**Background**

Our customers stack cartons, boards and layers of cans by robot, and the product changes several times a shift. They need a pneumatic vacuum gripper with one broad gripping face that takes loads as they come, whether these cover all of the face or only part.

**Goals**

- Hold a 250 N pull, weight and acceleration together, with a safety factor of 2 at 60 kPa of vacuum, face fully covered.
- Hold 100 N with the same factor and vacuum, half covered.
- Grip within 0.5 s of air on, and let go within 0.3 s.
- Follow surfaces that are uneven by 4 mm.
- Use at most 3.5 l/s of free air.
- Let the gripping surface and the vacuum source be changed on the robot.

**Constraints**

- Gripping face within 200 x 250 mm, to stay clear of neighbouring stacks. Whole gripper within 270 x 250 x 190 mm and 5 kg.
- The robot's adapter plate, up to 120 mm wide, bolts to 8 mm T-slots at 40 mm centres. A swapped gripper must find its old place along them.
- Filtered air at 0.6 MPa; pressurised parts rated for 1.0 MPa. Drive air comes by 8 mm hose, release air from a separate valve to a G1/8 port. Some customers pipe the exhaust away from G1/2 ports.
- Picks from above with the face level, indoors, in carton dust, inside a guarded cell.
- 500 a year, at a works cost of no more than 600 euros.
- We mill, turn, weld, bend sheet and assemble. Regular suppliers cast, extrude, mould plastics and rubber, stamp, cut sheet, print parts, plate, paint and anodise. Pneumatic parts come from catalogues.

**Design reasoning**

**How much open area the load needs**

250 N with a factor of 2 is 500 N. At 60 kPa that takes 500 / 0.06 = 8,300 mm² of open area against the load, inside a face of 200 x 250 mm.

I look at suction cups first. Cups of 40 mm fill that face five by six. A load edge that crosses a row opens the whole row, and a fifth or a sixth of the force is gone. Cups also don't line up with cans. A foam mat with many small holes loses less at an edge. I take 8 x 10 holes of 12.7 mm at 20 mm pitch, so an edge row costs an eighth or a tenth. The 80 holes give 10,100 mm², or 608 N. Webs of 7.3 mm are left between them to seal, and the mat comes out at 172 x 222 mm.

The mat is closed-cell EPDM sponge, because air must not pass through it sideways. At 18 mm thick I expect the robot to press it in by 5 to 7 mm, which covers the 4 mm of unevenness. It is cut by water jet from adhesive-backed sheet and peels off when worn.

**Shutting the holes that miss the load**

With half the mat uncovered, 40 holes are open to the room. Plain throttles are the cheap answer. A 0.5 mm throttle passes about 0.04 l/s, so 40 of them leak 1.6 l/s. That is far more than an ejector draws at deep vacuum, and each covered hole would be starved too.

So every hole gets a valve that shuts itself. The face is always level, so gravity can open the valve and no spring is needed. A 4 mm acetal ball lies on a strainer in a 4.9 mm pocket. It weighs 0.46 mN. At 0.05 l/s the air passes the 6.3 mm² gap at 7.9 m/s, and ½ x 1.2 x 7.9² x 12.6 mm² gives 0.47 mN, so the ball lifts. It rises 2 mm onto a 90° seat. The seat is to be cut 0.02 mm oval, so that a shut valve bleeds slightly and reopens if its hole is covered late.

The cost aim decides the cage. Making 40,000 cages a year is out of the question, so I buy push-in strainers and standard balls, and only drill the plate. The 0.2 mm mesh stops dust that could wedge in the 0.45 mm gap. Finer dust stays on a felt behind the plate.

**Getting 4 l/s out of 3**

All 80 balls need 4 l/s, and perhaps 4.8, to shut together. The air allowance is 3.5 l/s. A single-stage ejector draws roughly what it uses at best, which is too little. Three stages in line, each driven by the one before, draw more while the vacuum is weak. Rubber flaps then shut the second and third stages as it deepens.

I use two ejectors with 1.2 mm throats. Each takes 1.13 mm² x 1.37 l/s per mm² = 1.55 l/s at 0.6 MPa, and I estimate that the pair draws 5.6 l/s. One ejector of the same throat area would need every bore 1.41 times as large. Its 25.5 mm bore would thicken the housing by 7.5 mm, or 0.77 kg of solid plate.

The ejectors lie in 18 mm bores in the housing, entered from its lower edge. Outside, they would need bodies and hoses of their own. Each comes out with its retainer after two M4 screws are undone, drawn by an M5 screw, with the gripper still on the robot. At the rated 1.0 MPa, supply air pushes it outward with 1.0 x 254 mm² = 254 N, which the two M4 screws take through the retainer's flange.

The tubes are acetal. At 1,000 a year I turn and cross-drill them, since a mould with those grooves and side holes would weigh on the cost. The nozzles are turned brass, and the flaps are moulded nitrile.

**One thick plate, and its weight**

The housing is milled from 6061-T6 plate, 36 mm thick. A casting would still need every bore and port machined, and its pores could join supply air to vacuum through a wall that is 1.4 mm at the thinnest. The vacuum chamber is only a felt seat and 3 mm grooves, because each pick must empty it; I estimate 0.33 l with the foam's holes. An 81 x 170 x 28 mm well in the back, under the beam and past both its edges, saves 1.04 kg and adds nothing to that volume.

A well under the beam alone, 70 mm long, would leave the gripper at 5.57 kg. The 0.57 kg too much is 211 cm³ of aluminium. Taken from inside the chamber, it would add nearly two thirds to the air that each pick removes. I keep the quick grip and take the weight off the back instead: the other 100 mm of the well save 0.61 kg, which brings the gripper to 4.96 kg.

The well's floor is 3.7 mm thick behind the grooves and spans 81 mm. As a strip held at both edges it sees 0.06 x 81² / (2 x 3.7²) = 14 MPa at 60 kPa, and bends by 0.02 mm. The 45 mm walls beside it carry half of the 500 N on an 85 mm arm, at under 2 MPa. The vacuum switch has its port beside the well, and the name plate sits below it.

**The beam carries load and air**

The adapter wants T-slots, and the air needs a manifold. One 80 x 40 mm extrusion in 6063 does both. Its two core bores are at M10 tap size, 8.5 mm: the upper carries drive air, the lower release air, and the cap screws thread into their ends. The middle cavity is a plugged spare. Short 6 mm tubes lead to elbows on the housing. Release air enters the chamber through two 1.2 mm throttles.

The cap's gasket seat is about 1,100 mm², so at 1.0 MPa the air pushes with at most 1.1 kN. Two M10 screws at 10 N m hold about 5 kN each. Caps and port blocks are needed 1,000 a year each, which suits gravity die casting in A356 with 2° of draft and milled sealing faces.

A steel stop jammed in each of the two outer slots gives the adapter's nuts something to meet when a gripper is swapped.

The 190 mm depth leaves 126 mm behind the housing for silencers. Each exhaust has one, since a single open exhaust would still be loud. They are 105 mm long and straight through, since back pressure costs vacuum. They stand beside the beam, 76 mm from its centre line at the nearest, clear of the adapter.

**Putting it together**

Nozzle, rings, flaps and retainer go onto each ejector tube, and the ejectors slide into the housing. The beam is built up and leak-tested by itself. Four M6 screws then hold it from inside the chamber, at 8 N m or about 6.7 kN each. Seal and felt follow. The plate, with its balls, strainers and foam, is held by four M5 screws from the back. The silencers are screwed in by hand.

**Check against the brief**

- 250 N with factor 2: met by area, 608 N against 500 N at 60 kPa. That the ejectors reach 60 kPa is to be tested.
- 100 N half covered: 304 N against 200 N by area. The vacuum with 40 valves bleeding is to be tested.
- Grip in 0.5 s, release in 0.3 s: to be tested.
- 4 mm of unevenness: to be tested with the chosen sponge.
- Air use: met, 3.1 l/s against 3.5 while gripping, and 2 x 1.13 x 1.37 = 3.1 l/s through the two release throttles while letting go. At 1.5 mm they would pass up to 4.8 l/s. The smaller bore slows the release a little: the 0.33 x 0.6 = 0.2 l that refills the chamber takes 0.06 s instead of 0.04 s.
- Changes on the robot: met by layout for foam and ejectors, though an exhaust fitting with a stud longer than 10 mm must be unscrewed first. Removing old adhesive is to be tested.
- Face: met, 172 x 222 mm against 200 x 250. Whole gripper: met, 238 x 225 x 169 mm against 270 x 250 x 190.
- Mass: not shown yet, 4.96 kg by the model against 5, with only 0.04 kg to spare. The beam's wall tolerance and the bought parts' real weights must be added before release. If they use up the margin, the housing must lose more from its back.
- T-slots and adapter width: met, 8 mm slots at 40 mm centres, and a 120 mm adapter reaches 60 mm from the centre line, where the silencers begin at 76 mm. Return to the same place: the stops provide for it; repeatability is to be tested.
- 1.0 MPa: met by the sums for the caps and ejectors, and by rating for the fittings and tubes, 10 bar or more. The housing's 1.4 mm wall sees about 1.0 x 9 / 1.4 = 6.4 MPa, against a yield of 240 MPa. The beam's air bores are narrower and their walls thicker, so they see less. Each port block's 11 mm ring seat pushes with 95 N on two M5 screws. The whole air path is still to be proof-tested.
- Air connections: met, an 8 mm push-in fitting for drive air and a G1/8 port for release air. Each silencer unscrews to free its G1/2 port.
- Carton dust: to be tested. Changing the felt means taking off the plate.
- Cost: not costed, so nothing shows yet that it stays within 600 euros. Suppliers' prices at 500 a year and our own hours have to be added up. Bought valve parts, turned ejectors and one beam for two jobs serve it. The second silencer and the vacuum switch add to it.

Some weaknesses stay. The first stage has no check valve, so the load drops if the air fails, and the guard is essential. It can't help someone who goes in to a stopped robot. So a vacuum switch is screwed into the back of the housing, and the manual is to require the gate to stay locked until the drive air is off and the switch shows no vacuum left. This stays open: customers must be asked whether their guards stop a dropped load and their gates can use the signal, and a dead or unplugged switch must not free the lock. The margin between 5.6 l/s and the 4 to 4.8 l/s that shut the balls is thin and rests on estimates, so I test that first. If it falls short, the 4.9 mm ball pockets must be made narrower.

design.py (build123d, millimetres) builds the pieces and their assembly, and ends with product, the parts list, where each made piece names the folder of its shop programs. Its other words: bodies: what moves as one, the first standing still; joins: how the copies of a body hold; joints: a tree, each at 0 in the pose drawn; holds_by: the pair that keeps a setting, or hand, or load; stops: copies that meet at the end of a range; order: each copy with the way it comes from, and how far; show: about six seconds of the product at work; stands: false if it is held, hung or bolted down; mounted: what a wall, door or bench holds; limbs: a latch, tab or flap that bends as part of its piece; carries: the load of its use; yearly: how many are made in a year; spec: the ratings, loads, sizes and flows of such a product. Part 1 of 2:

FILE: design.py
"""Area vacuum gripper: a foam mat on a valve plate, two three-stage ejectors in the housing, and a slotted beam as mount and air manifold."""
from math import radians, sin, tan

from build123d import *


# Threads: major diameter, pitch, tap drill. G is the parallel pipe thread of ISO 228. Air fittings have their usual short studs.
M3, M4, M5, M6, M10 = (3, 0.5, 2.5), (4, 0.7, 3.3), (5, 0.8, 4.2), (6, 1, 5), (10, 1.5, 8.5)
M4_HOLE, M4_SINK, M4_SUNK_HEAD, M5_HOLE = 4.5, 9.2, 8.96, 5.5
G18, G14, G38, G12 = (9.73, 0.907, 8.8), (13.16, 1.337, 11.8), (16.66, 1.337, 15.25), (20.96, 1.814, 19)

# Housing: X across, Y up, Z from its back toward the foam
WIDTH, HEIGHT, CORNER_R, HOUSING_T, EDGE = 172, 222, 6, 36, 0.5
SCREW_X, SCREW_Y, SCREW_SINK = 80, 105, (10, 5)
FEED_Y, RELEASE_X, RELEASE_Y, SPOT = 93, 74, -75, (17, 0.5)  # G1/8 ports and their spot faces
EJECTOR_X, EXHAUST_Y = 52.5, -94.5  # G1/2 exhaust ports, each with a silencer
GAUGE_AT, FEED_PLUG_OUT = (-74, 75), 0.5  # the vacuum switch's G1/8 port, beside the well; the plugs in the upper edge stand out a little
SCREW_L, PORT_THREAD, EXHAUST_THREAD, RELEASE_DEPTH, THROTTLE_D = 40, 8, 16, 28, 1.2
CHAMBER_X, CHAMBER_Y, CHAMBER_R = 78, 102, 12  # one vacuum chamber, emptied by both ejectors
FILTER_T, FILTER_SEAT, FILTER_PLAY = 1.5, 1.3, 0.3  # the felt lies loose in the chamber, and the plate clamps it
GROOVE_W, GROOVE_DEPTH = 10, 3  # a groove behind each row and column of valves; the posts between them carry the felt
WELL, WELL_R = (81, 170, 28), 9  # lightens the housing from the back, between the ejectors and outside the vacuum
SEAL_OUT, SEAL_CORD, SEAL_GROOVE = 3, 2, (2.7, 1.5)  # O-ring round the chamber, squeezed 25 %
MOUNT_X, MOUNT_HOLE, MOUNT_SINK_D, MOUNT_SEAT = 69.5, 6.6, 14.5, 24  # screws into the beam, tightened to 8 N m
BORE_Z, BORE_D, BORE_DRILL, BORE_L, MOUTH_D, MOUTH_L = 20.5, 18, 17.7, 131, 20, 41  # ejector bores from the lower edge
BORE_END, FEED_PLUG_THREAD = 133, 11  # here the drive air's drilling from the upper edge meets the bore
LEAD_IN = (19.6, 60)  # diameter and angle of the cone that takes the O-rings into the bore
SUCTION_D, RAMP_D, RAMP_OUT, RAMP_IN = 7, 6, 1.6, 0.5  # ramps 0.6 high on each suction port, for O-rings that stand out 0.3 as they pass

# Suction plate, valves and foam. 80 holes hold 608 N at 60 kPa; the robot presses the foam in by 5 to 7.
PLATE_T, FOAM_T = 10, 18
COLUMNS, ROWS, PITCH, FOAM_HOLE = 8, 10, 20, 12.7
BALL_D, BALL_LIFT, POCKET_D, OUTLET_D = 4, 2, 4.9, 1.8  # an acetal ball lifts at 0.05 l/s, so 4 l/s shut all 80
SEAT_D, SEAT_ANGLE, RECESS = 3.6, 90, (13, 1)  # the recess spreads each outlet's air over the felt
SEAT_OVAL = 0.02  # a shut valve bleeds 0.002 Nl/s, and opens again once its hole is covered; drawn round
SCREEN_D, SCREEN_H, SCREEN_FIT, SCREEN_RIM = 8, 3.5, 0.1, 0.6  # a strainer, pressed in over each ball and drawn out through the foam's hole
MESH, MESH_T, MESH_DOWN = 0.2, 0.2, 2  # opening, thickness and depth of the mesh that the ball rests on
BALL_DOWN = MESH_DOWN + MESH_T + BALL_D / 2
SEAT_APEX = BALL_DOWN + BALL_LIFT + BALL_D / 2 / sin(radians(SEAT_ANGLE / 2))

# Retainer, along Z from the housing's lower edge. It carries the ejector, and its flange fits one way round only, with the flaps over their ports.
RETAINER_L, RETAINER_D, RETAINER_BORE, WINDOW = 40, 19.8, 16, 22  # the window opens to the exhaust port and clears any G1/2 stud
FLANGE, FLANGE_R, FLANGE_PLAY, FLANGE_SCREWS, FLANGE_SCREW_L = (22, 43, 4), 6, 0.2, (-14, 17), 12
PULL_X, PULL_THREAD, PULL_DEPTH = 5, 8, 11  # an M5 screw in this thread draws the ejector out
KEY_L, KEY_HOLE, KEY_TOP = 3, 3.1, 9.7  # a set screw reaches into a hole in the ejector's spigot

# Ejector, along Z from its outlet toward the drive nozzle. At 0.6 MPa it uses 1.5 Nl/s and draws about 3 through the open valves
EJECTOR_L, TAIL, LAND_D, NECK_D, LAND_L, STAGE = 90, (15.8, 8), 17.8, 12, 10, 28
LAND_Z = [TAIL[1] + k * STAGE for k in range(3)]
SUCTION_Z = [z + 18 for z in LAND_Z]
MIXERS = [(8, 31, 6), (5, 58, 5), (3, 79.5, 4.5)]  # last stage first: bore, place and size of its side inlet
SOCKET_D, SOCKET_L, SOCKET_MOUTH, DIFFUSER = 8, 13, 8.8, (10.5, 22)
RING, RING_GROOVE, RING_UP = (15, 1.5), (15.6, 2), 7  # O-ring 15 x 1.5 squeezed 20 %, its groove, and its height on a land
FLAP_L, FLAP_T, FLAP_ARC, FLAP_ROOT, FLAP_UP, FLAP_LIFT = 20, 0.8, 72, (14, 2), 1.5, 7  # a flap laps its port by 2 a side
FLAP_SQUEEZE, PEG_D, PEG_L, PEG_HOLE = 0.4, 1.8, 1.5, 2.2  # the root is pinched, and a peg keeps the flap over its port
PEG_FIT = 0.2  # the peg sticks in its hole, so the flap stays on while the ejector goes in
NOZZLE_HEAD, NOZZLE_SHANK, NOZZLE_TIP = 7, 8, (3, 3)
NOZZLE_FIT, NOZZLE_KNURL = 0.08, 3  # the shank is tight in its reamed socket, and knurled over this length
NOZZLE_BORE, THROAT_D, THROAT_L, NOZZLE_EXIT = 4, 1.2, 4, 1.7

# Silencer, screwed in by hand; its stud ends short of the ejector's way out. The shell is pressed over the base's spigot until the barb snaps into its groove.
SILENCER_D, SILENCER_L, SILENCER_R, SILENCER_MOUTH = 37, 105, 1.5, 15
SILENCER_BASE, SILENCER_END, SILENCER_STUD, SILENCER_SPIGOT, SILENCER_BORE, LINER_BORE = 10, 2, 10, 20, 14, 16
SHELL_BORE, SHELL_FIT, BARB_D, BARB_Z, BARB_L, BARB_PLAY = 32, 0.1, 32.8, 3, 2, 0.2
LINER_L = SILENCER_L - SILENCER_BASE - SILENCER_SPIGOT - SILENCER_END

# Beam: X along it. Its slots are those of 40 mm profiles with slot 8, for M6 or M8 nuts.
BEAM_L, BEAM_H, BEAM_T, BEAM_R, SLOT_PITCH, SLOT_W, LIP_R = 214, 80, 40, 4, 40, 8, 1
LIP, SLOT_DEPTH, SLOT_INNER, SLOT_FLOOR = 4.5, 12.2, 20, 12  # wide enough for nuts to roll in from the front
CAVITY_D, CORNER_VOID, CORNER_IN, CORE_THREAD = 24, 6, 5, 20  # the cavity is a spare channel, plugged at both ends
SEAT_DEPTH, TUBE_SEAT_D, PORT_SEAT_DEPTH, PORT_SEAT_D, AIRWAY_D = 12.5, 11, 12.8, 13, 5  # flat seats in the slot floors
SLOTS = [((0, s * BEAM_H / 2), 90 - s * 90) for s in (1, -1)] + [((s * BEAM_T / 2, y * SLOT_PITCH / 2), -s * 90) for s in (1, -1) for y in (1, -1)]

# End caps, with a G3/8 port
CAP_T, CAP_EDGE_R, DRAFT, NOTCH, PRY, PAD = 12, 1.2, 2, (9, 10), (16, 1.5, 1), (6, 0.3, 12.5, 31)
CAP_SCREW_SINK, PLUG_SINK = (18, 7), (29.5, 5)
CAP_BOSS = (23, 4)  # reaches into the beam's cavity and takes the plug's whole thread
CAP_HOLE, CAP_SCREW_L = 10.5, 20  # tightened to 10 N m
GASKET_T, GASKET_LAND, GASKET_SEAT, GASKET_PLAY = 2, 2.5, 1.6, 0.5  # squeezed 20 % when the cap meets the beam
GASKET_BORE, GASKET_HOLE = 25, 11  # the squeezed rubber has room to bulge inward, and the seat's wall backs it against the air

# Port blocks, with a G1/4 port
BLOCK_D, BLOCK_W, BLOCK_END_H, BLOCK_SHOULDER, BLOCK_H, BOSS_D, BLOCK_R, BLOCK_EDGE_R = 54, 25.5, 8, 14, 17, 22.5, 1, 0.8
BLOCK_SCREW_X, BLOCK_SINK_D = 18, 9.5
BLOCK_SEAT, BLOCK_SCREW_L, BLOCK_PORT, BLOCK_THREAD = 4.5, 16, 14.5, 11
SPIGOT, PORT_RING, PORT_RING_SEAT = (12.8, 12.5), (6, 2.5), 1.7  # the ring is squeezed by 0.5, or 20 %; seat and recess are each cut within 0.05

# Slot stops
STOP_L, STOP_NOSE, STOP_W, STOP_TOP, STOP_SCREW_IN, STOP_SCREW_L = 14, 4, 7.6, 2.5, 3.5, 10
STOP_GROOVE, STOP_GROOVE_PITCH = 0.4, 3  # two V-grooves along the top
STOP_T, STOP_WINGS = 4.5, 13.5

# Labels
LABEL_T, LABEL_R, NAME_PLATE, NAME_PLATE_Y, SIDE_LABEL, SIDE_LABEL_Z = 0.25, 2, (57, 20), -98, (23, 81), 19.5

# Bought fittings and screws
TUBE_D, ELBOW_HEX, ELBOW_H, ELBOW_REACH = 6, (13, 4), 20.5, 15.5
TUBE_BORE, ELBOW_STOP, NIPPLE_HEX = 4, 3.5, (7, 3)
M5_HEAD, M10_LOW_HEAD, PLUG_HEAD = (8.5, 5, 4, 2.5), (16, 6, 7, 4.5), (22, 3, 8, 7.5)  # diameter, height, socket and its depth
M6_FLANGE_HEAD, BONDED_SEAL, BONDED_LIP = (13.6, 3.3, 4, 2.1), (6.7, 8.25, 11), 0.15  # the seal's lip, and its steel ring inside and outside
MOUNT_SCREW_L, PLUG_L, FEED_PLUG_L, STUD_L, NIPPLE_STUD, REDUCER_STUD, WASHER_T, PLUG_WASHER_T = 35, 12, 8, 6, 3.5, 8, 1, 1.5
REDUCER_HEX, INLET_HEX, INLET_H, INLET_TUBE, FITTING_BORE = (17, 5), (13, 7), 13, 8, 6
SWITCH_HEX, SWITCH_BODY, SWITCH_PLUG = (14, 5), (13, 30), (8, 39)  # diameter and top of the vacuum switch's body and of its M8 plug

UP, DOWN = (Align.CENTER, Align.CENTER, Align.MIN), (Align.CENTER, Align.CENTER, Align.MAX)
SIDES = (-1, 1)
SCREWS = [(i * SCREW_X, j * SCREW_Y) for i in SIDES for j in SIDES]
MOUNTS = [(i * MOUNT_X, j * SLOT_PITCH / 2) for i in SIDES for j in SIDES]
VALVES = [((i - (COLUMNS - 1) / 2) * PITCH, (j - (ROWS - 1) / 2) * PITCH) for j in range(ROWS) for i in range(COLUMNS)]
FEEDS = [(s * EJECTOR_X, FEED_Y) for s in SIDES]
RELEASES = [(s * RELEASE_X, RELEASE_Y) for s in SIDES]
EXHAUSTS = [(s * EJECTOR_X, EXHAUST_Y) for s in SIDES]
EJECTOR_Z, KEY_Z, WINDOW_Z = RETAINER_L - TAIL[1], RETAINER_L - TAIL[1] / 2, HEIGHT / 2 + EXHAUST_Y
FLANGE_MID, FLANGE_TAPPED = sum(FLANGE_SCREWS) / 2, FLANGE_SCREW_L + 1.5
PEG_Z = [z + FLAP_UP + FLAP_ROOT[1] / 2 for z in LAND_Z[1:]]
SUCTIONS = [(s * EJECTOR_X, EJECTOR_Z + z - HEIGHT / 2) for s in SIDES for z in SUCTION_Z]
FILTER = (2 * (CHAMBER_X - FILTER_PLAY), 2 * (CHAMBER_Y - FILTER_PLAY), CHAMBER_R)
GROOVE_Z = HOUSING_T - FILTER_SEAT - GROOVE_DEPTH
SEAL_LINE = (2 * (CHAMBER_X + SEAL_OUT), 2 * (CHAMBER_Y + SEAL_OUT), CHAMBER_R + SEAL_OUT)


def point(d, angle=118):
    """The length of a drill's point."""
    return d / 2 / tan(radians(angle / 2))


def drilled(d, depth, angle=118):
    """The room that a drill leaves below the origin; depth is that of its full diameter."""
    with BuildPart(mode=Mode.PRIVATE) as room:
        with BuildSketch(Plane.XZ):
            Polygon((0, 0), (0, -depth - point(d, angle)), (d / 2, -depth), (d / 2, 0), align=None)
        revolve(axis=Axis.Z)
    return room.part


def turned(*profile):
    """A round body about Z, from (diameter, z) points."""
    with BuildPart(mode=Mode.PRIVATE) as body:
        with BuildSketch(Plane.XZ):
            with BuildLine():
                Polyline(*[(d / 2, z) for d, z in profile], close=True)
            make_face()
        revolve(axis=Axis.Z)
    return body.part


def hexagon(flats, height):
    """A spanner hexagon on z = 0 with its upper corners turned off."""
    with BuildPart(mode=Mode.PRIVATE) as body:
        with BuildSketch():
            RegularPolygon(flats / 2, 6, major_radius=False)
        extrude(amount=height)
        Cone(flats * 0.48 + 1.7 * height, flats * 0.48, height, align=UP, mode=Mode.INTERSECT)
    return body.part


def from_back(places):
    return Locations(*[Location((x, y, 0), (180, 0, 0)) for x, y in places])


def make_housing():
    ports = FEEDS + RELEASES + [GAUGE_AT]
    with BuildPart() as housing:
        with BuildSketch():
            RectangleRounded(WIDTH, HEIGHT, CORNER_R)
        extrude(amount=HOUSING_T)
        chamfer(housing.edges().filter_by(Plane.XY), EDGE)
        with BuildSketch():
            RectangleRounded(*WELL[:2], WELL_R)
        extrude(amount=WELL[2], mode=Mode.SUBTRACT)
        with BuildSketch(Plane.XY.offset(HOUSING_T)):
            RectangleRounded(2 * CHAMBER_X, 2 * CHAMBER_Y, CHAMBER_R)
        extrude(amount=-FILTER_SEAT, mode=Mode.SUBTRACT)
        with BuildSketch(Plane.XY.offset(GROOVE_Z)):  # grooves and posts
            RectangleRounded((COLUMNS - 1) * PITCH + GROOVE_W, (ROWS - 1) * PITCH + GROOVE_W, GROOVE_W / 2)
            with GridLocations(PITCH, PITCH, COLUMNS - 1, ROWS - 1):
                Rectangle(PITCH - GROOVE_W, PITCH - GROOVE_W, mode=Mode.SUBTRACT)
        extrude(amount=HOUSING_T, mode=Mode.SUBTRACT)
        with BuildSketch(Plane.XY.offset(HOUSING_T)):  # seal groove
            (w, h, r), g = SEAL_LINE, SEAL_GROOVE[0]
            RectangleRounded(w + g, h + g, r + g / 2)
            RectangleRounded(w - g, h - g, r - g / 2, mode=Mode.SUBTRACT)
        extrude(amount=-SEAL_GROOVE[1], mode=Mode.SUBTRACT)
        with BuildSketch(Plane.XZ.offset(HEIGHT / 2)):  # seats for the retainers' flanges
            with Locations(*[(s * EJECTOR_X + FLANGE_MID, BORE_Z) for s in SIDES]):
                RectangleRounded(FLANGE[1] + 2 * FLANGE_PLAY, FLANGE[0] + 2 * FLANGE_PLAY, FLANGE_R + FLANGE_PLAY)
        extrude(amount=-FLANGE[2], mode=Mode.SUBTRACT)
        with Locations(*[Location((s * EJECTOR_X, -HEIGHT / 2, BORE_Z), (90, 0, 0)) for s in SIDES]):
            add(drilled(BORE_DRILL, BORE_END, 140), mode=Mode.SUBTRACT)
            CounterBoreHole(BORE_D / 2, MOUTH_D / 2, MOUTH_L, BORE_L)
            with Locations((0, 0, -MOUTH_L)):
                Cone(0, LEAD_IN[0] / 2, point(*LEAD_IN), align=DOWN, mode=Mode.SUBTRACT)
            with Locations(*[(x, 0) for x in FLANGE_SCREWS]):
                add(drilled(M4[2], FLANGE_TAPPED + 2, 140), mode=Mode.SUBTRACT)
                Hole(M4[0] / 2, FLANGE_TAPPED)
        with Locations(*[Location((s * EJECTOR_X, HEIGHT / 2, BORE_Z), (-90, 0, 0)) for s in SIDES]):
            CounterBoreHole(G18[2] / 2, G18[0] / 2, FEED_PLUG_THREAD, HEIGHT - BORE_END)
        with Locations(*[(x, y, BORE_Z) for x, y in SUCTIONS]):
            Cylinder(SUCTION_D / 2, HOUSING_T, align=UP, mode=Mode.SUBTRACT)
            with Locations(*[(0, s * RAMP_OUT, BORE_D / 2 - RAMP_IN) for s in SIDES]):
                Cone(RAMP_D / 2, RAMP_D / 4, RAMP_D / 4, align=UP, mode=Mode.SUBTRACT)
        with from_back(ports):
            CounterBoreHole(G18[0] / 2, SPOT[0] / 2, SPOT[1], SPOT[1] + PORT_THREAD)
        with from_back(FEEDS):
            add(drilled(G18[2], BORE_Z - point(G18[2], 140), 140), mode=Mode.SUBTRACT)
        with from_back(RELEASES + [GAUGE_AT]):
            add(drilled(G18[2], RELEASE_DEPTH, 140), mode=Mode.SUBTRACT)
            Hole(THROTTLE_D / 2)
        with from_back(EXHAUSTS):
            CounterBoreHole(G12[2] / 2, G12[0] / 2, EXHAUST_THREAD, BORE_Z - EDGE)
        with from_back(SCREWS):
            CounterBoreHole(M5_HOLE / 2, SCREW_SINK[0] / 2, SCREW_SINK[1])
        with Locations(*[(x, y, HOUSING_T) for x, y in MOUNTS]):
            CounterBoreHole(MOUNT_HOLE / 2, MOUNT_SINK_D / 2, HOUSING_T - MOUNT_SEAT)
    return housing.part


def pocket_tip():
    """How deep the pocket's drill goes, so that its cone meets the seat at SEAT_D."""
    return SEAT_APEX - point(SEAT_D, SEAT_ANGLE) + point(SEAT_D)


def make_suction_plate():
    seat, pocket = PLATE_T - SEAT_APEX, PLATE_T - pocket_tip()
    with BuildPart() as plate:
        with BuildSketch():
            RectangleRounded(WIDTH, HEIGHT, CORNER_R)
        extrude(amount=PLATE_T)
        chamfer(plate.edges().group_by(Axis.Z)[0], EDGE)
        with Locations(*VALVES):  # recess, outlet, seat, ball pocket and the screen's bore
            add(turned((0, 0), (RECESS[0], 0), RECESS, (OUTLET_D, RECESS[1]), (OUTLET_D, seat + point(OUTLET_D, SEAT_ANGLE)), (SEAT_D, pocket + point(SEAT_D)),
                       (POCKET_D, pocket + point(POCKET_D)), (POCKET_D, PLATE_T - SCREEN_H), (SCREEN_D, PLATE_T - SCREEN_H), (SCREEN_D, PLATE_T), (0, PLATE_T)), mode=Mode.SUBTRACT)
        with Locations(*SCREWS):
            Hole(M5[0] / 2)
    return plate.part


def make_foam():
    with BuildPart() as foam:
        with BuildSketch():
            RectangleRounded(WIDTH, HEIGHT, CORNER_R)
            with Locations(*VALVES):
                Circle(FOAM_HOLE / 2, mode=Mode.SUBTRACT)
        extrude(amount=FOAM_T)
    return foam.part


def make_filter():
    with BuildPart() as pad:
        with BuildSketch():
            RectangleRounded(*FILTER)
        extrude(amount=FILTER_T)
    return pad.part


def ejector_outline():
    """(diameter, z) from the outlet: the spigot, then three lands with an O-ring groove; the upper two also hold a flap's root."""
    lip_d, (groove_d, groove_w) = BORE_D - 2 * FLAP_T, RING_GROOVE
    line = [(TAIL[0], 0), TAIL, (LAND_D, TAIL[1])]
    for z in LAND_Z:
        root, ring = z + FLAP_UP, z + RING_UP - groove_w / 2
        if z > LAND_Z[0]:
            line += [(NECK_D, z), (lip_d, z), (lip_d, root), (FLAP_ROOT[0], root), (FLAP_ROOT[0], root + FLAP_ROOT[1]), (LAND_D, root + FLAP_ROOT[1])]
        line += [(LAND_D, ring), (groove_d, ring), (groove_d, ring + groove_w), (LAND_D, ring + groove_w), (LAND_D, z + LAND_L), (NECK_D, z + LAND_L)]
    return line + [(NECK_D, EJECTOR_L)]


def make_ejector_tube():
    with BuildPart() as tube:
        add(turned((0, 0), *ejector_outline(), (0, EJECTOR_L)))
        with Locations(Rot(180, 0, 0)):
            for d, z, _ in MIXERS[:2]:
                add(drilled(d, z), mode=Mode.SUBTRACT)
        Hole(MIXERS[2][0] / 2)
        Cone(DIFFUSER[0] / 2, MIXERS[0][0] / 2, DIFFUSER[1], align=UP, mode=Mode.SUBTRACT)
        with Locations((0, 0, EJECTOR_L)):
            add(drilled(SOCKET_D, SOCKET_L), mode=Mode.SUBTRACT)
            CounterSinkHole(SOCKET_D / 2, SOCKET_MOUTH / 2, 1, 60)
        for _, z, d in MIXERS:
            with Locations(Location((0, 0, z), (0, 90, 0))):
                Hole(d / 2)
        with Locations(*[Location((FLAP_ROOT[0] / 2, 0, z), (0, 90, 0)) for z in PEG_Z]):
            Hole((PEG_D - PEG_FIT) / 2, PEG_HOLE)
        with Locations(Location((KEY_TOP, 0, KEY_Z - EJECTOR_Z), (0, 90, 0))):
            Hole(KEY_HOLE / 2, KEY_L)
    return tube.part


def nozzle_outline():
    """(diameter, z) from the tip; the head's underside is z = 0."""
    shank, (groove_d, groove_w), mid = SOCKET_D + NOZZLE_FIT, RING_GROOVE, NOZZLE_HEAD / 2
    return [(NOZZLE_TIP[0], -NOZZLE_SHANK - NOZZLE_TIP[1]), (shank, -NOZZLE_SHANK), (shank, 0), (LAND_D, 0), (LAND_D, mid - groove_w / 2),
            (groove_d, mid - groove_w / 2), (groove_d, mid + groove_w / 2), (LAND_D, mid + groove_w / 2), (LAND_D, NOZZLE_HEAD - EDGE), (LAND_D - 2 * EDGE, NOZZLE_HEAD)]


def make_nozzle():
    tip = -NOZZLE_SHANK - NOZZLE_TIP[1]
    with BuildPart() as nozzle:
        add(turned((0, tip), *nozzle_outline(), (0, NOZZLE_HEAD)))
        with Locations((0, 0, NOZZLE_HEAD)):
            add(drilled(NOZZLE_BORE, NOZZLE_HEAD - tip - THROAT_L), mode=Mode.SUBTRACT)
        Hole(THROAT_D / 2)
        with Locations(Location((0, 0, tip), (180, 0, 0))):
            CounterSinkHole(THROAT_D / 2, NOZZLE_EXIT / 2, 1, 60)
    return nozzle.part

def make_flap():
    """A tongue that lies on the bore's wall, toward +X; its root bead stands on z = 0."""
    r, root, top = BORE_D / 2, FLAP_ROOT[0] / 2 - FLAP_SQUEEZE, FLAP_ROOT[1]
    with BuildPart() as flap:
        with BuildSketch(Plane.XZ.rotated((0, 0, -FLAP_ARC / 2))):
            Polygon((r, top), (root, top), (root, 0), (r - FLAP_T, 0), (r - FLAP_T, top - FLAP_L), (r, top - FLAP_L), align=None)
        revolve(axis=Axis.Z, revolution_arc=FLAP_ARC)
        with Locations(Location((root - PEG_L, 0, top / 2), (0, 90, 0))):
            Cylinder(PEG_D / 2, PEG_L + 1, align=UP)
    return flap.part

def make_retainer():
    with BuildPart() as retainer:
        with BuildSketch():
            with Locations((0, FLANGE_MID)):
                RectangleRounded(*FLANGE[:2], FLANGE_R)
        extrude(amount=FLANGE[2])
        Cylinder(RETAINER_D / 2, RETAINER_L, align=UP)
        chamfer(retainer.edges().group_by(Axis.Z)[-1], EDGE)
        with Locations((0, 0, RETAINER_L)):
            Hole(RETAINER_BORE / 2, RETAINER_L - WINDOW_Z)
        with Locations((0, 0, WINDOW_Z)):
            Box(MOUTH_D, MOUTH_D, WINDOW, align=(Align.MAX, Align.CENTER, Align.CENTER), mode=Mode.SUBTRACT)
        with Locations(Location((0, 0, KEY_Z), (0, 90, 0))):
            Cylinder(M3[0] / 2, MOUTH_D, align=UP, mode=Mode.SUBTRACT)
        with from_back([(0, y) for y in FLANGE_SCREWS]):
            CounterSinkHole(M4_HOLE / 2, M4_SINK / 2, FLANGE[2], 90)
        with from_back([(PULL_X, 0)]):
            add(drilled(M5[2], PULL_DEPTH, 140), mode=Mode.SUBTRACT)
            Hole(M5[0] / 2, PULL_THREAD)
    return retainer.part


def silencer_base_outline():
    """(diameter, z) from the G1/2 stud, with its lead-in and relief, over the collar and the barb to the spigot."""
    stud, spigot, top, end = G12[0], SHELL_BORE + SHELL_FIT, SILENCER_BASE, SILENCER_BASE + SILENCER_SPIGOT
    return [(stud - 2.6, -SILENCER_STUD), (stud, 1.3 - SILENCER_STUD), (stud, -3), (stud - 2.6, -3), (stud - 2.6, 0), (SILENCER_D - 2 * EDGE, 0), (SILENCER_D, EDGE),
            (SILENCER_D, top), (spigot, top), (spigot, top + BARB_Z), (BARB_D, top + BARB_Z), (spigot, top + BARB_Z + BARB_L), (spigot, end - 1.5), (spigot - 1, end)]


def make_silencer_base():
    with BuildPart() as base:
        add(turned((SILENCER_BORE, -SILENCER_STUD), *silencer_base_outline(), (SILENCER_BORE, SILENCER_BASE + SILENCER_SPIGOT)))
    return base.part


def make_silencer_shell():
    length = SILENCER_L - SILENCER_BASE
    with BuildPart() as shell:
        Cylinder(SILENCER_D / 2, length, align=UP)
        fillet(shell.edges().group_by(Axis.Z)[-1], SILENCER_R)
        with Locations(Rot(180, 0, 0)):
            Hole(SHELL_BORE / 2, length - SILENCER_END)
        with Locations((0, 0, BARB_Z - BARB_PLAY)):
            Cylinder((BARB_D + BARB_PLAY) / 2, BARB_L + 2 * BARB_PLAY, align=UP, mode=Mode.SUBTRACT)
        Hole(SILENCER_MOUTH / 2)
    return shell.part


def make_ring(bore, outside, t):
    with BuildPart() as ring:
        with BuildSketch():
            Circle(outside / 2)
            Circle(bore / 2, mode=Mode.SUBTRACT)
        extrude(amount=t)
    return ring.part


def make_liner():
    return make_ring(LINER_BORE, SHELL_BORE, LINER_L)


def beam_section():
    """X across the 40, Y across the 80."""
    slope = SLOT_DEPTH - (SLOT_INNER - SLOT_FLOOR) / 2
    half = [(SLOT_W / 2, 1), (SLOT_W / 2, -LIP), (SLOT_INNER / 2, -LIP), (SLOT_INNER / 2, -slope), (SLOT_FLOOR / 2, -SLOT_DEPTH)]
    with BuildSketch(mode=Mode.PRIVATE) as section:
        RectangleRounded(BEAM_T, BEAM_H, BEAM_R)
        with Locations(*[Location(at, turn) for at, turn in SLOTS]):
            Polygon(*[(-x, y) for x, y in half], *half[::-1], align=None, mode=Mode.SUBTRACT)
        mouths = [v for v in section.vertices() if any((Vector(v) - Vector(at)).length < SLOT_W / 2 + 0.1 for at, _ in SLOTS)]
        fillet(mouths, LIP_R)
        Circle(CAVITY_D / 2, mode=Mode.SUBTRACT)
        with GridLocations(0, SLOT_PITCH, 1, 2):  # core bores: drive air above, release air below
            Circle(M10[2] / 2, mode=Mode.SUBTRACT)
        with GridLocations(BEAM_T - 2 * CORNER_IN, BEAM_H - 2 * CORNER_IN, 2, 2):
            Circle(CORNER_VOID / 2, mode=Mode.SUBTRACT)
    return section.sketch


def make_beam():
    core = (BEAM_H - SLOT_PITCH) / 2
    with BuildPart() as beam:
        with BuildSketch(Plane.ZY):
            add(beam_section())
        extrude(amount=BEAM_L / 2, both=True)
        with Locations(*[Location((s * BEAM_L / 2, j * SLOT_PITCH / 2, 0), (0, s * 90, 0)) for s in SIDES for j in SIDES]):
            Hole(M10[0] / 2, CORE_THREAD)
        for s, tube_x in ((1, EJECTOR_X), (-1, RELEASE_X)):
            with Locations(Location((0, s * BEAM_H / 2, 0), (-s * 90, 0, 0))):
                CounterBoreHole(AIRWAY_D / 2, PORT_SEAT_D / 2, PORT_SEAT_DEPTH, core)
                with GridLocations(2 * tube_x, 0, 2, 1):
                    CounterBoreHole(M5[0] / 2, TUBE_SEAT_D / 2, SEAT_DEPTH, core)
    return beam.part


def gasket_outline(land=GASKET_LAND):
    with BuildSketch(mode=Mode.PRIVATE) as outline:
        Circle(CAVITY_D / 2 + land)
        SlotCenterToCenter(SLOT_PITCH, CAP_HOLE + 2 * land, rotation=90)
    return outline.sketch


def make_gasket():
    with BuildPart() as gasket:
        with BuildSketch():
            add(gasket_outline())
            Circle(GASKET_BORE / 2, mode=Mode.SUBTRACT)
            with GridLocations(0, SLOT_PITCH, 1, 2):
                Circle(GASKET_HOLE / 2, mode=Mode.SUBTRACT)
        extrude(amount=GASKET_T)
    return gasket.part


def cap_casting():
    """The cap as cast, above its inner face."""
    with BuildPart(mode=Mode.PRIVATE) as cap:
        with BuildSketch() as outline:
            RectangleRounded(BEAM_T, BEAM_H, BEAM_R)
            with Locations(*[Location(at, turn) for at, turn in SLOTS]):
                SlotOverall(2 * NOTCH[1], NOTCH[0], rotation=90, mode=Mode.SUBTRACT)
            fillet([v for v in outline.vertices() if any((Vector(v) - Vector(at)).length < NOTCH[0] / 2 + 0.1 for at, _ in SLOTS)], 2)
        extrude(amount=CAP_T, taper=DRAFT)
        fillet(cap.edges().group_by(Axis.Z)[-1], CAP_EDGE_R)
        with Locations((0, 0, CAP_T)), GridLocations(2 * PAD[2], 2 * PAD[3], 2, 2):  # ejector-pin pads
            Hole(PAD[0] / 2, PAD[1])
    return cap.part


def make_end_cap():
    with BuildPart() as cap:
        add(cap_casting())
        extrude(gasket_outline(GASKET_LAND + GASKET_PLAY), amount=GASKET_SEAT, mode=Mode.SUBTRACT)
        with Locations((0, 0, GASKET_SEAT)):
            Cylinder(CAP_BOSS[0] / 2, CAP_BOSS[1] + GASKET_SEAT, align=DOWN)
        with BuildSketch():  # notches to lever the cap off
            with GridLocations(BEAM_T, 0, 2, 1):
                SlotOverall(PRY[0], 2 * PRY[1], rotation=90)
        extrude(amount=PRY[2], mode=Mode.SUBTRACT)
        with Locations((0, 0, CAP_T)):
            CounterBoreHole(G38[0] / 2, PLUG_SINK[0] / 2, PLUG_SINK[1])
            with GridLocations(0, SLOT_PITCH, 1, 2):
                CounterBoreHole(CAP_HOLE / 2, CAP_SCREW_SINK[0] / 2, CAP_SCREW_SINK[1])
    return cap.part


def block_casting():
    """The port block above its base: a cone with a boss, between two flat sides."""
    lean = tan(radians(DRAFT))
    with BuildPart(mode=Mode.PRIVATE) as block:
        with BuildSketch(Plane.XZ) as half:
            Polygon((0, 0), (BLOCK_D / 2, 0), (BLOCK_D / 2 - lean * BLOCK_END_H, BLOCK_END_H), (BOSS_D / 2, BLOCK_SHOULDER),
                    (BOSS_D / 2 - lean * (BLOCK_H - BLOCK_SHOULDER), BLOCK_H), (0, BLOCK_H), align=None)
            fillet([v for v in half.vertices() if 0 < v.Y < BLOCK_H and v.X > 0], BLOCK_R)
        revolve(axis=Axis.Z)
        with BuildSketch():
            Rectangle(2 * BLOCK_D, BLOCK_W)
        extrude(amount=BLOCK_H, taper=DRAFT, mode=Mode.INTERSECT)
        sides = block.faces().filter_by(lambda f: f.geom_type == GeomType.PLANE and abs(f.normal_at().Y) > 0.9)
        fillet([e for side in sides for e in side.edges() if e.center().Z > 0.1], BLOCK_EDGE_R)
    return block.part


def make_port_block():
    with BuildPart() as block:
        add(block_casting())
        Cylinder(SPIGOT[0] / 2, SPIGOT[1], align=DOWN)  # reaches the slot's floor
        with Locations(Location((0, 0, -SPIGOT[1]), (180, 0, 0))):
            CounterBoreHole(AIRWAY_D / 2, PORT_RING[0] / 2 + PORT_RING[1], PORT_RING_SEAT)
        with Locations((0, 0, BLOCK_H)):
            add(drilled(G14[2], BLOCK_PORT, 140), mode=Mode.SUBTRACT)
            Hole(G14[0] / 2, BLOCK_THREAD)
            with GridLocations(2 * BLOCK_SCREW_X, 0, 2, 1):
                CounterBoreHole(M5_HOLE / 2, BLOCK_SINK_D / 2, BLOCK_H - BLOCK_SEAT)
    return block.part


def make_slot_stop():
    """Its top is z = 0 and its screw the origin; the nose, toward -X, reaches into the cap's notch."""
    nose, wing_t = STOP_SCREW_IN + STOP_NOSE, STOP_TOP + STOP_T - LIP
    with BuildPart() as stop:
        with Locations((STOP_L / 2 - nose, 0, 0)):
            Box(STOP_L, STOP_W, STOP_T, align=DOWN)
        with Locations((STOP_L / 2 - nose + STOP_NOSE / 2 + 1, 0, -STOP_T)):
            Box(STOP_L - STOP_NOSE - 2, STOP_WINGS, wing_t, align=UP)
        fillet([e for e in stop.edges().filter_by(Axis.Z) if abs(e.length - wing_t) < 0.01 and abs(abs(e.center().Y) - STOP_W / 2) < 0.01 and e.center().X < 0], 1.5)
        with BuildSketch(Plane.YZ):
            with GridLocations(STOP_GROOVE_PITCH, 0, 2, 1):
                RegularPolygon(STOP_GROOVE, 4)
        extrude(amount=STOP_L, both=True, mode=Mode.SUBTRACT)
        Hole(M4[0] / 2)
    return stop.part


def make_label(size):
    with BuildPart() as label:
        with BuildSketch():
            RectangleRounded(*size, LABEL_R)
        extrude(amount=LABEL_T)
    return label.part


def make_name_plate():
    return make_label(NAME_PLATE)


def make_side_label():
    return make_label(SIDE_LABEL)


# Bought parts


def make_screw(d, length, head_d, head_h, socket, depth):
    """A socket screw or plug; without a head, a set screw."""
    with BuildPart() as screw:
        Cylinder(d / 2, length, align=DOWN)
        chamfer(screw.edges().group_by(Axis.Z)[0], min(0.12 * d, 0.6))
        if head_h:
            Cylinder(head_d / 2, head_h, align=UP)
            chamfer(screw.edges().group_by(Axis.Z)[-1], 0.4)
        with BuildSketch(Plane.XY.offset(head_h)):
            RegularPolygon(socket / 2, 6, major_radius=False)
        extrude(amount=-depth, mode=Mode.SUBTRACT)
    return screw.part


def make_sunk_screw():
    """ISO 10642 M4."""
    with BuildPart() as screw:
        add(turned((0, 0), (M4_SUNK_HEAD, 0), (M4[0], (M4[0] - M4_SUNK_HEAD) / 2), (M4[0], 0.4 - FLANGE_SCREW_L), (3.2, -FLANGE_SCREW_L), (0, -FLANGE_SCREW_L)))
        with BuildSketch():
            RegularPolygon(2.5 / 2, 6, major_radius=False)
        extrude(amount=-1.5, mode=Mode.SUBTRACT)
    return screw.part


def make_screen():
    """A rim with its top on z = 0 and a woven mesh across it; the mesh is drawn as a few bars"""
    bore = SCREEN_D - 2 * SCREEN_RIM
    with BuildPart() as screen:
        Cylinder((SCREEN_D + SCREEN_FIT) / 2, SCREEN_H, align=DOWN)
        Hole(bore / 2)
        with BuildSketch(Plane.XY.offset(-MESH_DOWN)):
            with GridLocations(bore / 5, 0, 5, 1):
                Rectangle(2 * MESH, SCREEN_D)
            Circle(SCREEN_D / 2 - MESH, mode=Mode.INTERSECT)
        extrude(amount=-MESH_T)
    return screen.part


def make_o_ring(bore, cord):
    with BuildPart() as ring:
        Torus((bore + cord) / 2, cord / 2)
    return ring.part


def make_plate_seal():
    with BuildPart() as seal:
        with BuildSketch(mode=Mode.PRIVATE) as line:
            RectangleRounded(*SEAL_LINE)
        with BuildSketch(Plane.XZ):
            with Locations((SEAL_LINE[0] / 2, 0)):
                Circle(SEAL_CORD / 2)
        sweep(path=line.wire())
    return seal.part


def make_ball():
    with BuildPart() as ball:
        Sphere(BALL_D / 2)
    return ball.part


def make_slot_nut(d):
    """A drop-in nut for slot 8; its shoulders lie on z = 0."""
    half = [(3.9, 1.2), (3.9, 0), (6.75, 0), (6.75, -4), (4.35, -6.4)]
    with BuildPart() as nut:
        with BuildSketch(Plane.YZ.offset(-8)):
            Polygon(*[(-y, z) for y, z in half], *half[::-1], align=None)
        extrude(amount=22)
        with Locations((11.65, 0, -5.95)):  # sprung ball
            Sphere(1.75)
        Hole(d / 2)
    return nut.part


def make_elbow_stud():
    with BuildPart() as stud:
        add(hexagon(*ELBOW_HEX))
        Cylinder(G18[0] / 2, STUD_L, align=DOWN)
        Cylinder(3.1, ELBOW_HEX[1] + 5, align=UP)  # the body swivels on this
        Hole(TUBE_BORE / 2)
    return stud.part


def make_elbow_body():
    """The tube comes in from +X."""
    foot = ELBOW_HEX[1]
    with BuildPart() as body:
        add(turned((0, foot), (10, foot), (10, ELBOW_H - 7), (8.2, ELBOW_H - 5.5), (8.2, ELBOW_H), (0, ELBOW_H)))
        with Locations(Location((0, 0, ELBOW_H), (0, 90, 0))):
            Sphere(4.1)
            add(turned((0, 0), (8.2, 0), (8.2, 4.5), (10.2, 5.5), (10.2, ELBOW_REACH - 2), (8, ELBOW_REACH - 2), (8, ELBOW_REACH - 1),
                       (9.6, ELBOW_REACH - 1), (9.6, ELBOW_REACH), (0, ELBOW_REACH)))  # socket and release collar
        with Locations(Location((ELBOW_REACH, 0, ELBOW_H), (0, 90, 0))):
            CounterBoreHole(TUBE_BORE / 2, TUBE_D / 2, ELBOW_REACH - ELBOW_STOP, ELBOW_REACH + 1)
        with Locations(Location((0, 0, foot), (180, 0, 0))):
            CounterBoreHole(TUBE_BORE / 2, 3.1, 5, ELBOW_H - foot + 1)
    return body.part


def make_tube(port_y):
    return make_ring(TUBE_BORE, TUBE_D, abs(port_y) - ELBOW_STOP - (BEAM_H / 2 - SEAT_DEPTH + NIPPLE_HEX[1]))


def make_nipple():
    with BuildPart() as nipple:
        add(hexagon(*NIPPLE_HEX))
        add(turned((0, -NIPPLE_STUD), (M5[0], -NIPPLE_STUD), (M5[0], 0), (4, 0), (4, 5), (4.8, 5), (4, 8), (4.8, 8), (3.8, 11), (0, 11)))
        Hole(2.5 / 2)
    return nipple.part


def make_reducer():
    with BuildPart() as reducer:
        add(hexagon(*REDUCER_HEX))
        Cylinder(G14[0] / 2, REDUCER_STUD, align=DOWN)
        with Locations((0, 0, REDUCER_HEX[1])):
            CounterBoreHole(FITTING_BORE / 2, G18[0] / 2, PORT_THREAD)
    return reducer.part


def make_inlet():
    with BuildPart() as inlet:
        add(hexagon(*INLET_HEX))
        add(turned((0, -STUD_L), (G18[0], -STUD_L), (G18[0], 0), (12.5, 0), (12.5, INLET_H), (10, INLET_H), (10, INLET_H + 1), (12.5, INLET_H + 1),
                   (12.5, INLET_H + 1.6), (11, INLET_H + 2.4), (0, INLET_H + 2.4)))  # thread, body and release collar
        with Locations((0, 0, INLET_H)):
            CounterBoreHole(FITTING_BORE / 2, INLET_TUBE / 2, INLET_H)
    return inlet.part


def make_vacuum_switch():
    foot = SWITCH_HEX[1]
    with BuildPart() as switch:
        add(hexagon(*SWITCH_HEX))
        Cylinder(G18[0] / 2, STUD_L, align=DOWN)
        add(turned((0, foot), (SWITCH_BODY[0], foot), SWITCH_BODY, (SWITCH_PLUG[0], SWITCH_BODY[1]), SWITCH_PLUG, (0, SWITCH_PLUG[1])))
        with Locations(Location((0, 0, -STUD_L), (180, 0, 0))):
            add(drilled(2.5, STUD_L + 2), mode=Mode.SUBTRACT)
    return switch.part


MID = SILENCER_D / 2 - EXHAUST_Y
BACK = Pos(0, 0, MID) * Location(Plane.YZ)
PLATE = BACK * Pos(0, 0, HOUSING_T)
BEAM = BACK * Pos(0, 0, -BEAM_T / 2)
CAPS = [BEAM * Rot(0, s * 90, 0) * Pos(0, 0, BEAM_L / 2) for s in SIDES]
EDGES = [BEAM * Rot(s * 90, 0, 0) * Pos(0, 0, BEAM_H / 2) for s in SIDES]  # upper, lower
MOUTHS = [BACK * Pos(s * EJECTOR_X, -HEIGHT / 2, BORE_Z) * Rot(-90, 0, -90) for s in SIDES]
BORES = [at * Pos(0, 0, EJECTOR_Z) for at in MOUTHS]
ELBOWS = [BACK * Pos(x, y, SPOT[1]) * Rot(180, 0, 0) * Rot(0, 0, 90 if y > 0 else -90) for x, y in FEEDS + RELEASES]
NIPPLES = [edge * Pos(s * x, 0, -SEAT_DEPTH) for edge, x in zip(EDGES, (EJECTOR_X, RELEASE_X)) for s in SIDES]
STOPS = [BEAM * Pos(STOP_SCREW_IN - BEAM_L / 2, s * SLOT_PITCH / 2, STOP_TOP - BEAM_T / 2) * Rot(180, 0, 0) for s in SIDES]
SILENCERS = [BACK * Pos(x, y, 0) * Rot(180, 0, 0) for x, y in EXHAUSTS]
FLAPS = [bore * Pos(0, 0, z + FLAP_UP) for bore in BORES for z in LAND_Z[1:]]
BALLS = [PLATE * Pos(x, y, PLATE_T - BALL_DOWN) for x, y in VALVES]

if __name__ == "__main__":
    cap, gasket, block, ejector, nozzle, flap = make_end_cap(), make_gasket(), make_port_block(), make_ejector_tube(), make_nozzle(), make_flap()
    retainer, screen, stop, ball, nipple, reducer = make_retainer(), make_screen(), make_slot_stop(), make_ball(), make_nipple(), make_reducer()
    stud, elbow, drive_tube, release_tube = make_elbow_stud(), make_elbow_body(), make_tube(FEED_Y), make_tube(RELEASE_Y)
    corner_screw, mount_screw = make_screw(M5[0], SCREW_L, *M5_HEAD), make_screw(M6[0], MOUNT_SCREW_L, *M6_FLANGE_HEAD)
    cap_screw, block_screw = make_screw(M10[0], CAP_SCREW_L, *M10_LOW_HEAD), make_screw(M5[0], BLOCK_SCREW_L, *M5_HEAD)
    plug, stop_screw = make_screw(G38[0], PLUG_L, *PLUG_HEAD), make_screw(M4[0], STOP_SCREW_L, 0, 0, 2, 2.5)
    feed_plug, key_screw, flange_screw = make_screw(G18[0], FEED_PLUG_L, 0, 0, 5, 4), make_screw(M3[0], KEY_L, 0, 0, 1.5, 1.2), make_sunk_screw()
    mount_nut, block_nut, ring, port_ring = make_slot_nut(6), make_slot_nut(5), make_o_ring(*RING), make_o_ring(*PORT_RING)

    mount_washer, mount_lip = make_ring(*BONDED_SEAL[1:], WASHER_T), make_ring(*BONDED_SEAL[:2], WASHER_T + 2 * BONDED_LIP)
    cap_washer, plug_washer = make_ring(10.2, 14, WASHER_T), make_ring(17.2, 21, PLUG_WASHER_T)
    silencer_base, silencer_shell, silencer_liner = make_silencer_base(), make_silencer_shell(), make_liner()
    cap_seats = [at * Pos(0, s * SLOT_PITCH / 2, CAP_T - CAP_SCREW_SINK[1]) for at in CAPS for s in SIDES]
    plug_seats = [at * Pos(0, 0, CAP_T - PLUG_SINK[1]) for at in CAPS]
    block_holes = [at * Rot(0, 0, turn) * Pos(BLOCK_SCREW_X, 0, 0) for at in EDGES for turn in (180, 0)]
    assembly = Compound(children=[
        BACK * make_housing(),  # Housing-1
        PLATE * make_suction_plate(),  # Suction plate-1
        *[PLATE * Pos(x, y, PLATE_T) * screen for x, y in VALVES],  # Ball screen
        PLATE * Pos(0, 0, PLATE_T) * make_foam(),  # Foam mat-1
        PLATE * Pos(0, 0, -SEAL_GROOVE[1] / 2) * make_plate_seal(),  # Plate seal-1
        *[at * ball for at in BALLS],  # Valve ball

        *[BACK * Pos(x, y, SCREW_SINK[1]) * Rot(180, 0, 0) * corner_screw for x, y in SCREWS],  # Corner screw
        *[at * ejector for at in BORES],  # Ejector tube
        *[at * Pos(0, 0, EJECTOR_L) * nozzle for at in BORES],  # Drive nozzle
        *[at * flap for at in FLAPS],  # Check flap
        *[at * Pos(0, 0, z + RING_UP) * ring for at in BORES for z in LAND_Z],  # Stage ring
        *[at * Pos(0, 0, EJECTOR_L + NOZZLE_HEAD / 2) * ring for at in BORES],  # Nozzle ring
        *[at * retainer for at in MOUTHS],  # Retainer
        *[at * Pos(KEY_TOP, 0, KEY_Z) * Rot(0, 90, 0) * key_screw for at in MOUTHS],  # Key screw
        *[at * Pos(0, y, (M4_SINK - M4_SUNK_HEAD) / 2) * Rot(180, 0, 0) * flange_screw for at in MOUTHS for y in FLANGE_SCREWS],  # Retainer screw
        *[at * Pos(0, 0, HEIGHT + FEED_PLUG_OUT) * feed_plug for at in MOUTHS],  # Feed plug
        PLATE * Pos(0, 0, -(FILTER_SEAT + FILTER_T) / 2) * make_filter(),  # Suction filter-1
        BACK * Pos(*GAUGE_AT, SPOT[1]) * Rot(180, 0, 0) * make_vacuum_switch(),  # Vacuum switch-1
        *[at * silencer_base for at in SILENCERS],  # Silencer base
        *[at * Pos(0, 0, SILENCER_BASE) * silencer_shell for at in SILENCERS],  # Silencer shell
        *[at * Pos(0, 0, SILENCER_BASE + SILENCER_SPIGOT) * silencer_liner for at in SILENCERS],  # Silencer liner
        BEAM * make_beam(),  # Beam-1
        *[BACK * Pos(x, y, MOUNT_SEAT + WASHER_T) * mount_screw for x, y in MOUNTS],  # Beam screw
        *[BACK * Pos(x, y, MOUNT_SEAT) * mount_washer for x, y in MOUNTS],  # Beam screw seal
        *[BACK * Pos(x, y, MOUNT_SEAT - BONDED_LIP) * mount_lip for x, y in MOUNTS],  # Beam screw lip
        *[BACK * Pos(x, y, -LIP) * mount_nut for x, y in MOUNTS],  # Beam nut
        *[at * cap for at in CAPS],  # End cap
        *[at * Pos(0, 0, (GASKET_SEAT - GASKET_T) / 2) * gasket for at in CAPS],  # Cap gasket
        *[at * Pos(0, 0, WASHER_T) * cap_screw for at in cap_seats],  # Cap screw
        *[at * cap_washer for at in cap_seats],  # Cap screw seal
        *[at * Pos(0, 0, PLUG_WASHER_T) * plug for at in plug_seats],  # Plug
        *[at * plug_washer for at in plug_seats],  # Plug seal
        *[at * stop for at in STOPS],  # Slot stop
        *[at * Pos(0, 0, STOP_TOP + STOP_SCREW_L - SLOT_DEPTH) * stop_screw for at in STOPS],  # Stop screw
        *[at * block for at in EDGES],  # Port block
        *[at * Pos(0, 0, (PORT_RING_SEAT - SPIGOT[1] - PORT_SEAT_DEPTH) / 2) * port_ring for at in EDGES],  # Port ring
        *[at * Pos(0, 0, BLOCK_SEAT) * block_screw for at in block_holes],  # Block screw
        *[at * Pos(0, 0, -LIP) * block_nut for at in block_holes],  # Block nut
        *[at * Pos(0, 0, BLOCK_H) * reducer for at in EDGES],  # Reducer
        EDGES[0] * Pos(0, 0, BLOCK_H + REDUCER_HEX[1]) * make_inlet(),  # Inlet fitting-1
        *[at * nipple for at in NIPPLES],  # Tube nipple
        *[at * Pos(0, 0, NIPPLE_HEX[1]) * drive_tube for at in NIPPLES[:2]],  # Drive tube
        *[at * Pos(0, 0, NIPPLE_HEX[1]) * release_tube for at in NIPPLES[2:]],  # Release tube
        *[at * stud for at in ELBOWS],  # Elbow stud
        *[at * elbow for at in ELBOWS],  # Elbow body
        BACK * Pos(0, NAME_PLATE_Y, -LABEL_T) * make_name_plate(),  # Name plate-1
        BACK * Pos(-WIDTH / 2, 0, SIDE_LABEL_Z) * Rot(0, -90, 0) * make_side_label(),  # Side label-1
    ])


def made(name, material, finish, **more):
    return {name: {"folder": name.lower().replace(" ", "_"), "material": material, "finish": finish, **more}}


def bought(name, what, material, finish, *threads, **more):
    return {name: {"bought": what, "material": material, "finish": finish, "threads": list(threads), **more}}


def thread(size, z0, z1, male=True):
    return {"male": male, "d": size[0], "pitch": size[1], "from": [0, 0, z0], "to": [0, 0, z1]}


def copies(name, *numbers):
    return [f"{name}-{n}" for n in numbers]


def put(name, numbers, way, travel):
    return {"put": copies(name, *numbers), "from": way, "travel": travel}


def where(place, *at):
    return list((place * Pos(*at)).position)


X, Y, Z, NX, NY, NZ = [1, 0, 0], [0, 1, 0], [0, 0, 1], [-1, 0, 0], [0, -1, 0], [0, 0, -1]
ONE, TWO, FOUR, ALL_BALLS = (1,), (1, 2), (1, 2, 3, 4), range(1, len(VALVES) + 1)
TUBES = copies("Drive tube", *TWO) + copies("Release tube", *TWO)
BLACK = "black anodised"
ELBOW = "push-in elbow G1/8, 6 mm tube, compact, swivelling, 10 bar"
BONDED = "bonded seal M6, 6.7 x 11 x 1, nitrile, 400 bar"

product = {
    "name": "Area vacuum gripper",
    "yearly": 500,
    "pieces": {
        **made("Housing", "aluminium 6061-T6", BLACK),
        **made("Suction plate", "aluminium 6061-T6", BLACK),
        **made("Foam mat", "foam", "black foam"),  # self-adhesive closed-cell EPDM sponge
        **made("Ejector tube", "acetal (POM)", "white plastic"),
        **made("Drive nozzle", "brass C360", "brass"),
        **made("Check flap", "rubber NBR", "black rubber", flexible=True),
        **made("Retainer", "aluminium 6061-T6", BLACK),
        **made("Suction filter", "felt", "white felt"),  # polyester needle felt, which lets the air through
        **made("Silencer base", "aluminium 6061-T6", BLACK, threads=[thread(G12, -3, -SILENCER_STUD)]),
        **made("Silencer shell", "acetal (POM)", "#2e3032 plastic"),
        **made("Silencer liner", "foam", "light grey foam"),  # open-cell polyurethane
        **made("Beam", "aluminium 6063-T6", "anodised aluminium"),
        **made("End cap", "aluminium A356", "cast aluminium"),
        **made("Cap gasket", "rubber NBR", "black rubber"),
        **made("Port block", "aluminium A356", "cast aluminium"),
        **made("Slot stop", "free-cutting steel 11SMnPb30", "zinc steel"),
        **made("Name plate", "PET", "#8d9092 plastic"),
        **made("Side label", "PET", "#a9a4ab plastic"),
        "Valve ball": {"bought": f"BALL {BALL_D}", "material": "acetal (POM)", "finish": "white plastic"},
        "Corner screw": {"bought": f"ISO4762 M5x{SCREW_L}", "finish": "zinc steel"},
        "Retainer screw": {"bought": f"ISO10642 M4x{FLANGE_SCREW_L}", "finish": "zinc steel"},
        "Key screw": {"bought": f"ISO4026 M3x{KEY_L}", "finish": "blackened steel"},
        "Block screw": {"bought": f"ISO4762 M5x{BLOCK_SCREW_L}", "finish": "zinc steel"},
        "Stop screw": {"bought": f"ISO4026 M4x{STOP_SCREW_L}", "finish": "blackened steel"},
        "Stage ring": {"bought": "ORING 15x1.5", "material": "rubber NBR"},
        "Nozzle ring": {"bought": "ORING 15x1.5", "material": "rubber NBR"},
        "Port ring": {"bought": "ORING 6x2.5", "material": "rubber NBR"},
        **bought("Plate seal", "nitrile O-ring 225 x 2", "rubber NBR", "black rubber"),
        **bought("Ball screen", f"push-in strainer {SCREEN_D} x {SCREEN_H}, polyamide rim, woven mesh {MESH} mm", "PA6", "white plastic"),
        **bought("Vacuum switch", "miniature electronic vacuum switch G1/8 male, 0 to -100 kPa, M8 plug, with captive seal", "brass", "nickel", thread(G18, 0, -STUD_L)),  # the cell's gate stays locked until it shows no vacuum
        **bought("Feed plug", "taper screw plug DIN906 R1/8, steel, hexagon socket 5", "mild steel S235", "zinc steel", thread(G18, 0, -FEED_PLUG_L)),  # set with sealant; drawn parallel
        **bought("Beam screw", f"flanged socket screw ISO 7380-2 M6x{MOUNT_SCREW_L}, 10.9", "steel", "zinc steel", thread(M6, -17, -MOUNT_SCREW_L)),  # the flange covers the seal's steel ring
        **bought("Cap screw", f"low-head socket screw DIN 7984 M10x{CAP_SCREW_L}", "steel", "zinc steel", thread(M10, 0, -CAP_SCREW_L)),
        **bought("Plug", "screw plug DIN908 G3/8, steel, hexagon socket 8", "mild steel S235", "zinc steel", thread(G38, -2, -PLUG_L)),
        **bought("Beam screw seal", BONDED, "zinc steel", "zinc steel"),  # steel carries the preload, and the lip only seals
        **bought("Beam screw lip", BONDED, "rubber NBR", "black rubber"),
        **bought("Cap screw seal", "flat sealing ring DIN 7603 10 x 14 x 1, aluminium", "aluminium", "aluminium"),
        **bought("Plug seal", "flat sealing ring DIN 7603 17 x 21 x 1.5, aluminium", "aluminium", "aluminium"),
        **bought("Beam nut", "T-slot nut for profile, slot 8, M6, drop-in with ball, steel", "mild steel", "zinc steel", thread(M6, 1.2, -6.4, False)),
        **bought("Block nut", "T-slot nut for profile, slot 8, M5, drop-in with ball, steel", "mild steel", "zinc steel", thread(M5, 1.2, -6.4, False)),
        **bought("Reducer", "reducing bush G1/4 to G1/8 with captive seal, 16 bar", "brass", "brass", thread(G14, 0, -REDUCER_STUD), thread(G18, REDUCER_HEX[1], REDUCER_HEX[1] - PORT_THREAD, False)),
        **bought("Inlet fitting", "push-in fitting G1/8, 8 mm tube, all-metal, compact, 16 bar", "brass", "nickel", thread(G18, 0, -STUD_L)),
        **bought("Tube nipple", "miniature barbed nipple M5 for 6 x 4 tube, with captive seal, 10 bar without a clip", "brass", "brass", thread(M5, 0, -NIPPLE_STUD)),
        **bought("Drive tube", "polyurethane air tube 6 x 4, 10 bar", "TPU", "black plastic", flexible=True),
        **bought("Release tube", "polyurethane air tube 6 x 4, 10 bar", "TPU", "black plastic", flexible=True),
        **bought("Elbow stud", ELBOW, "brass", "nickel", thread(G18, 0, -STUD_L)),
        **bought("Elbow body", ELBOW, "pbt", "black plastic"),  # it swivels on its stud until the tube is in; collars are drawn as part of their fittings
    },
    "bodies": {"gripper": ["Housing-1"], **{f"ball {n}": [f"Valve ball-{n}"] for n in ALL_BALLS}},
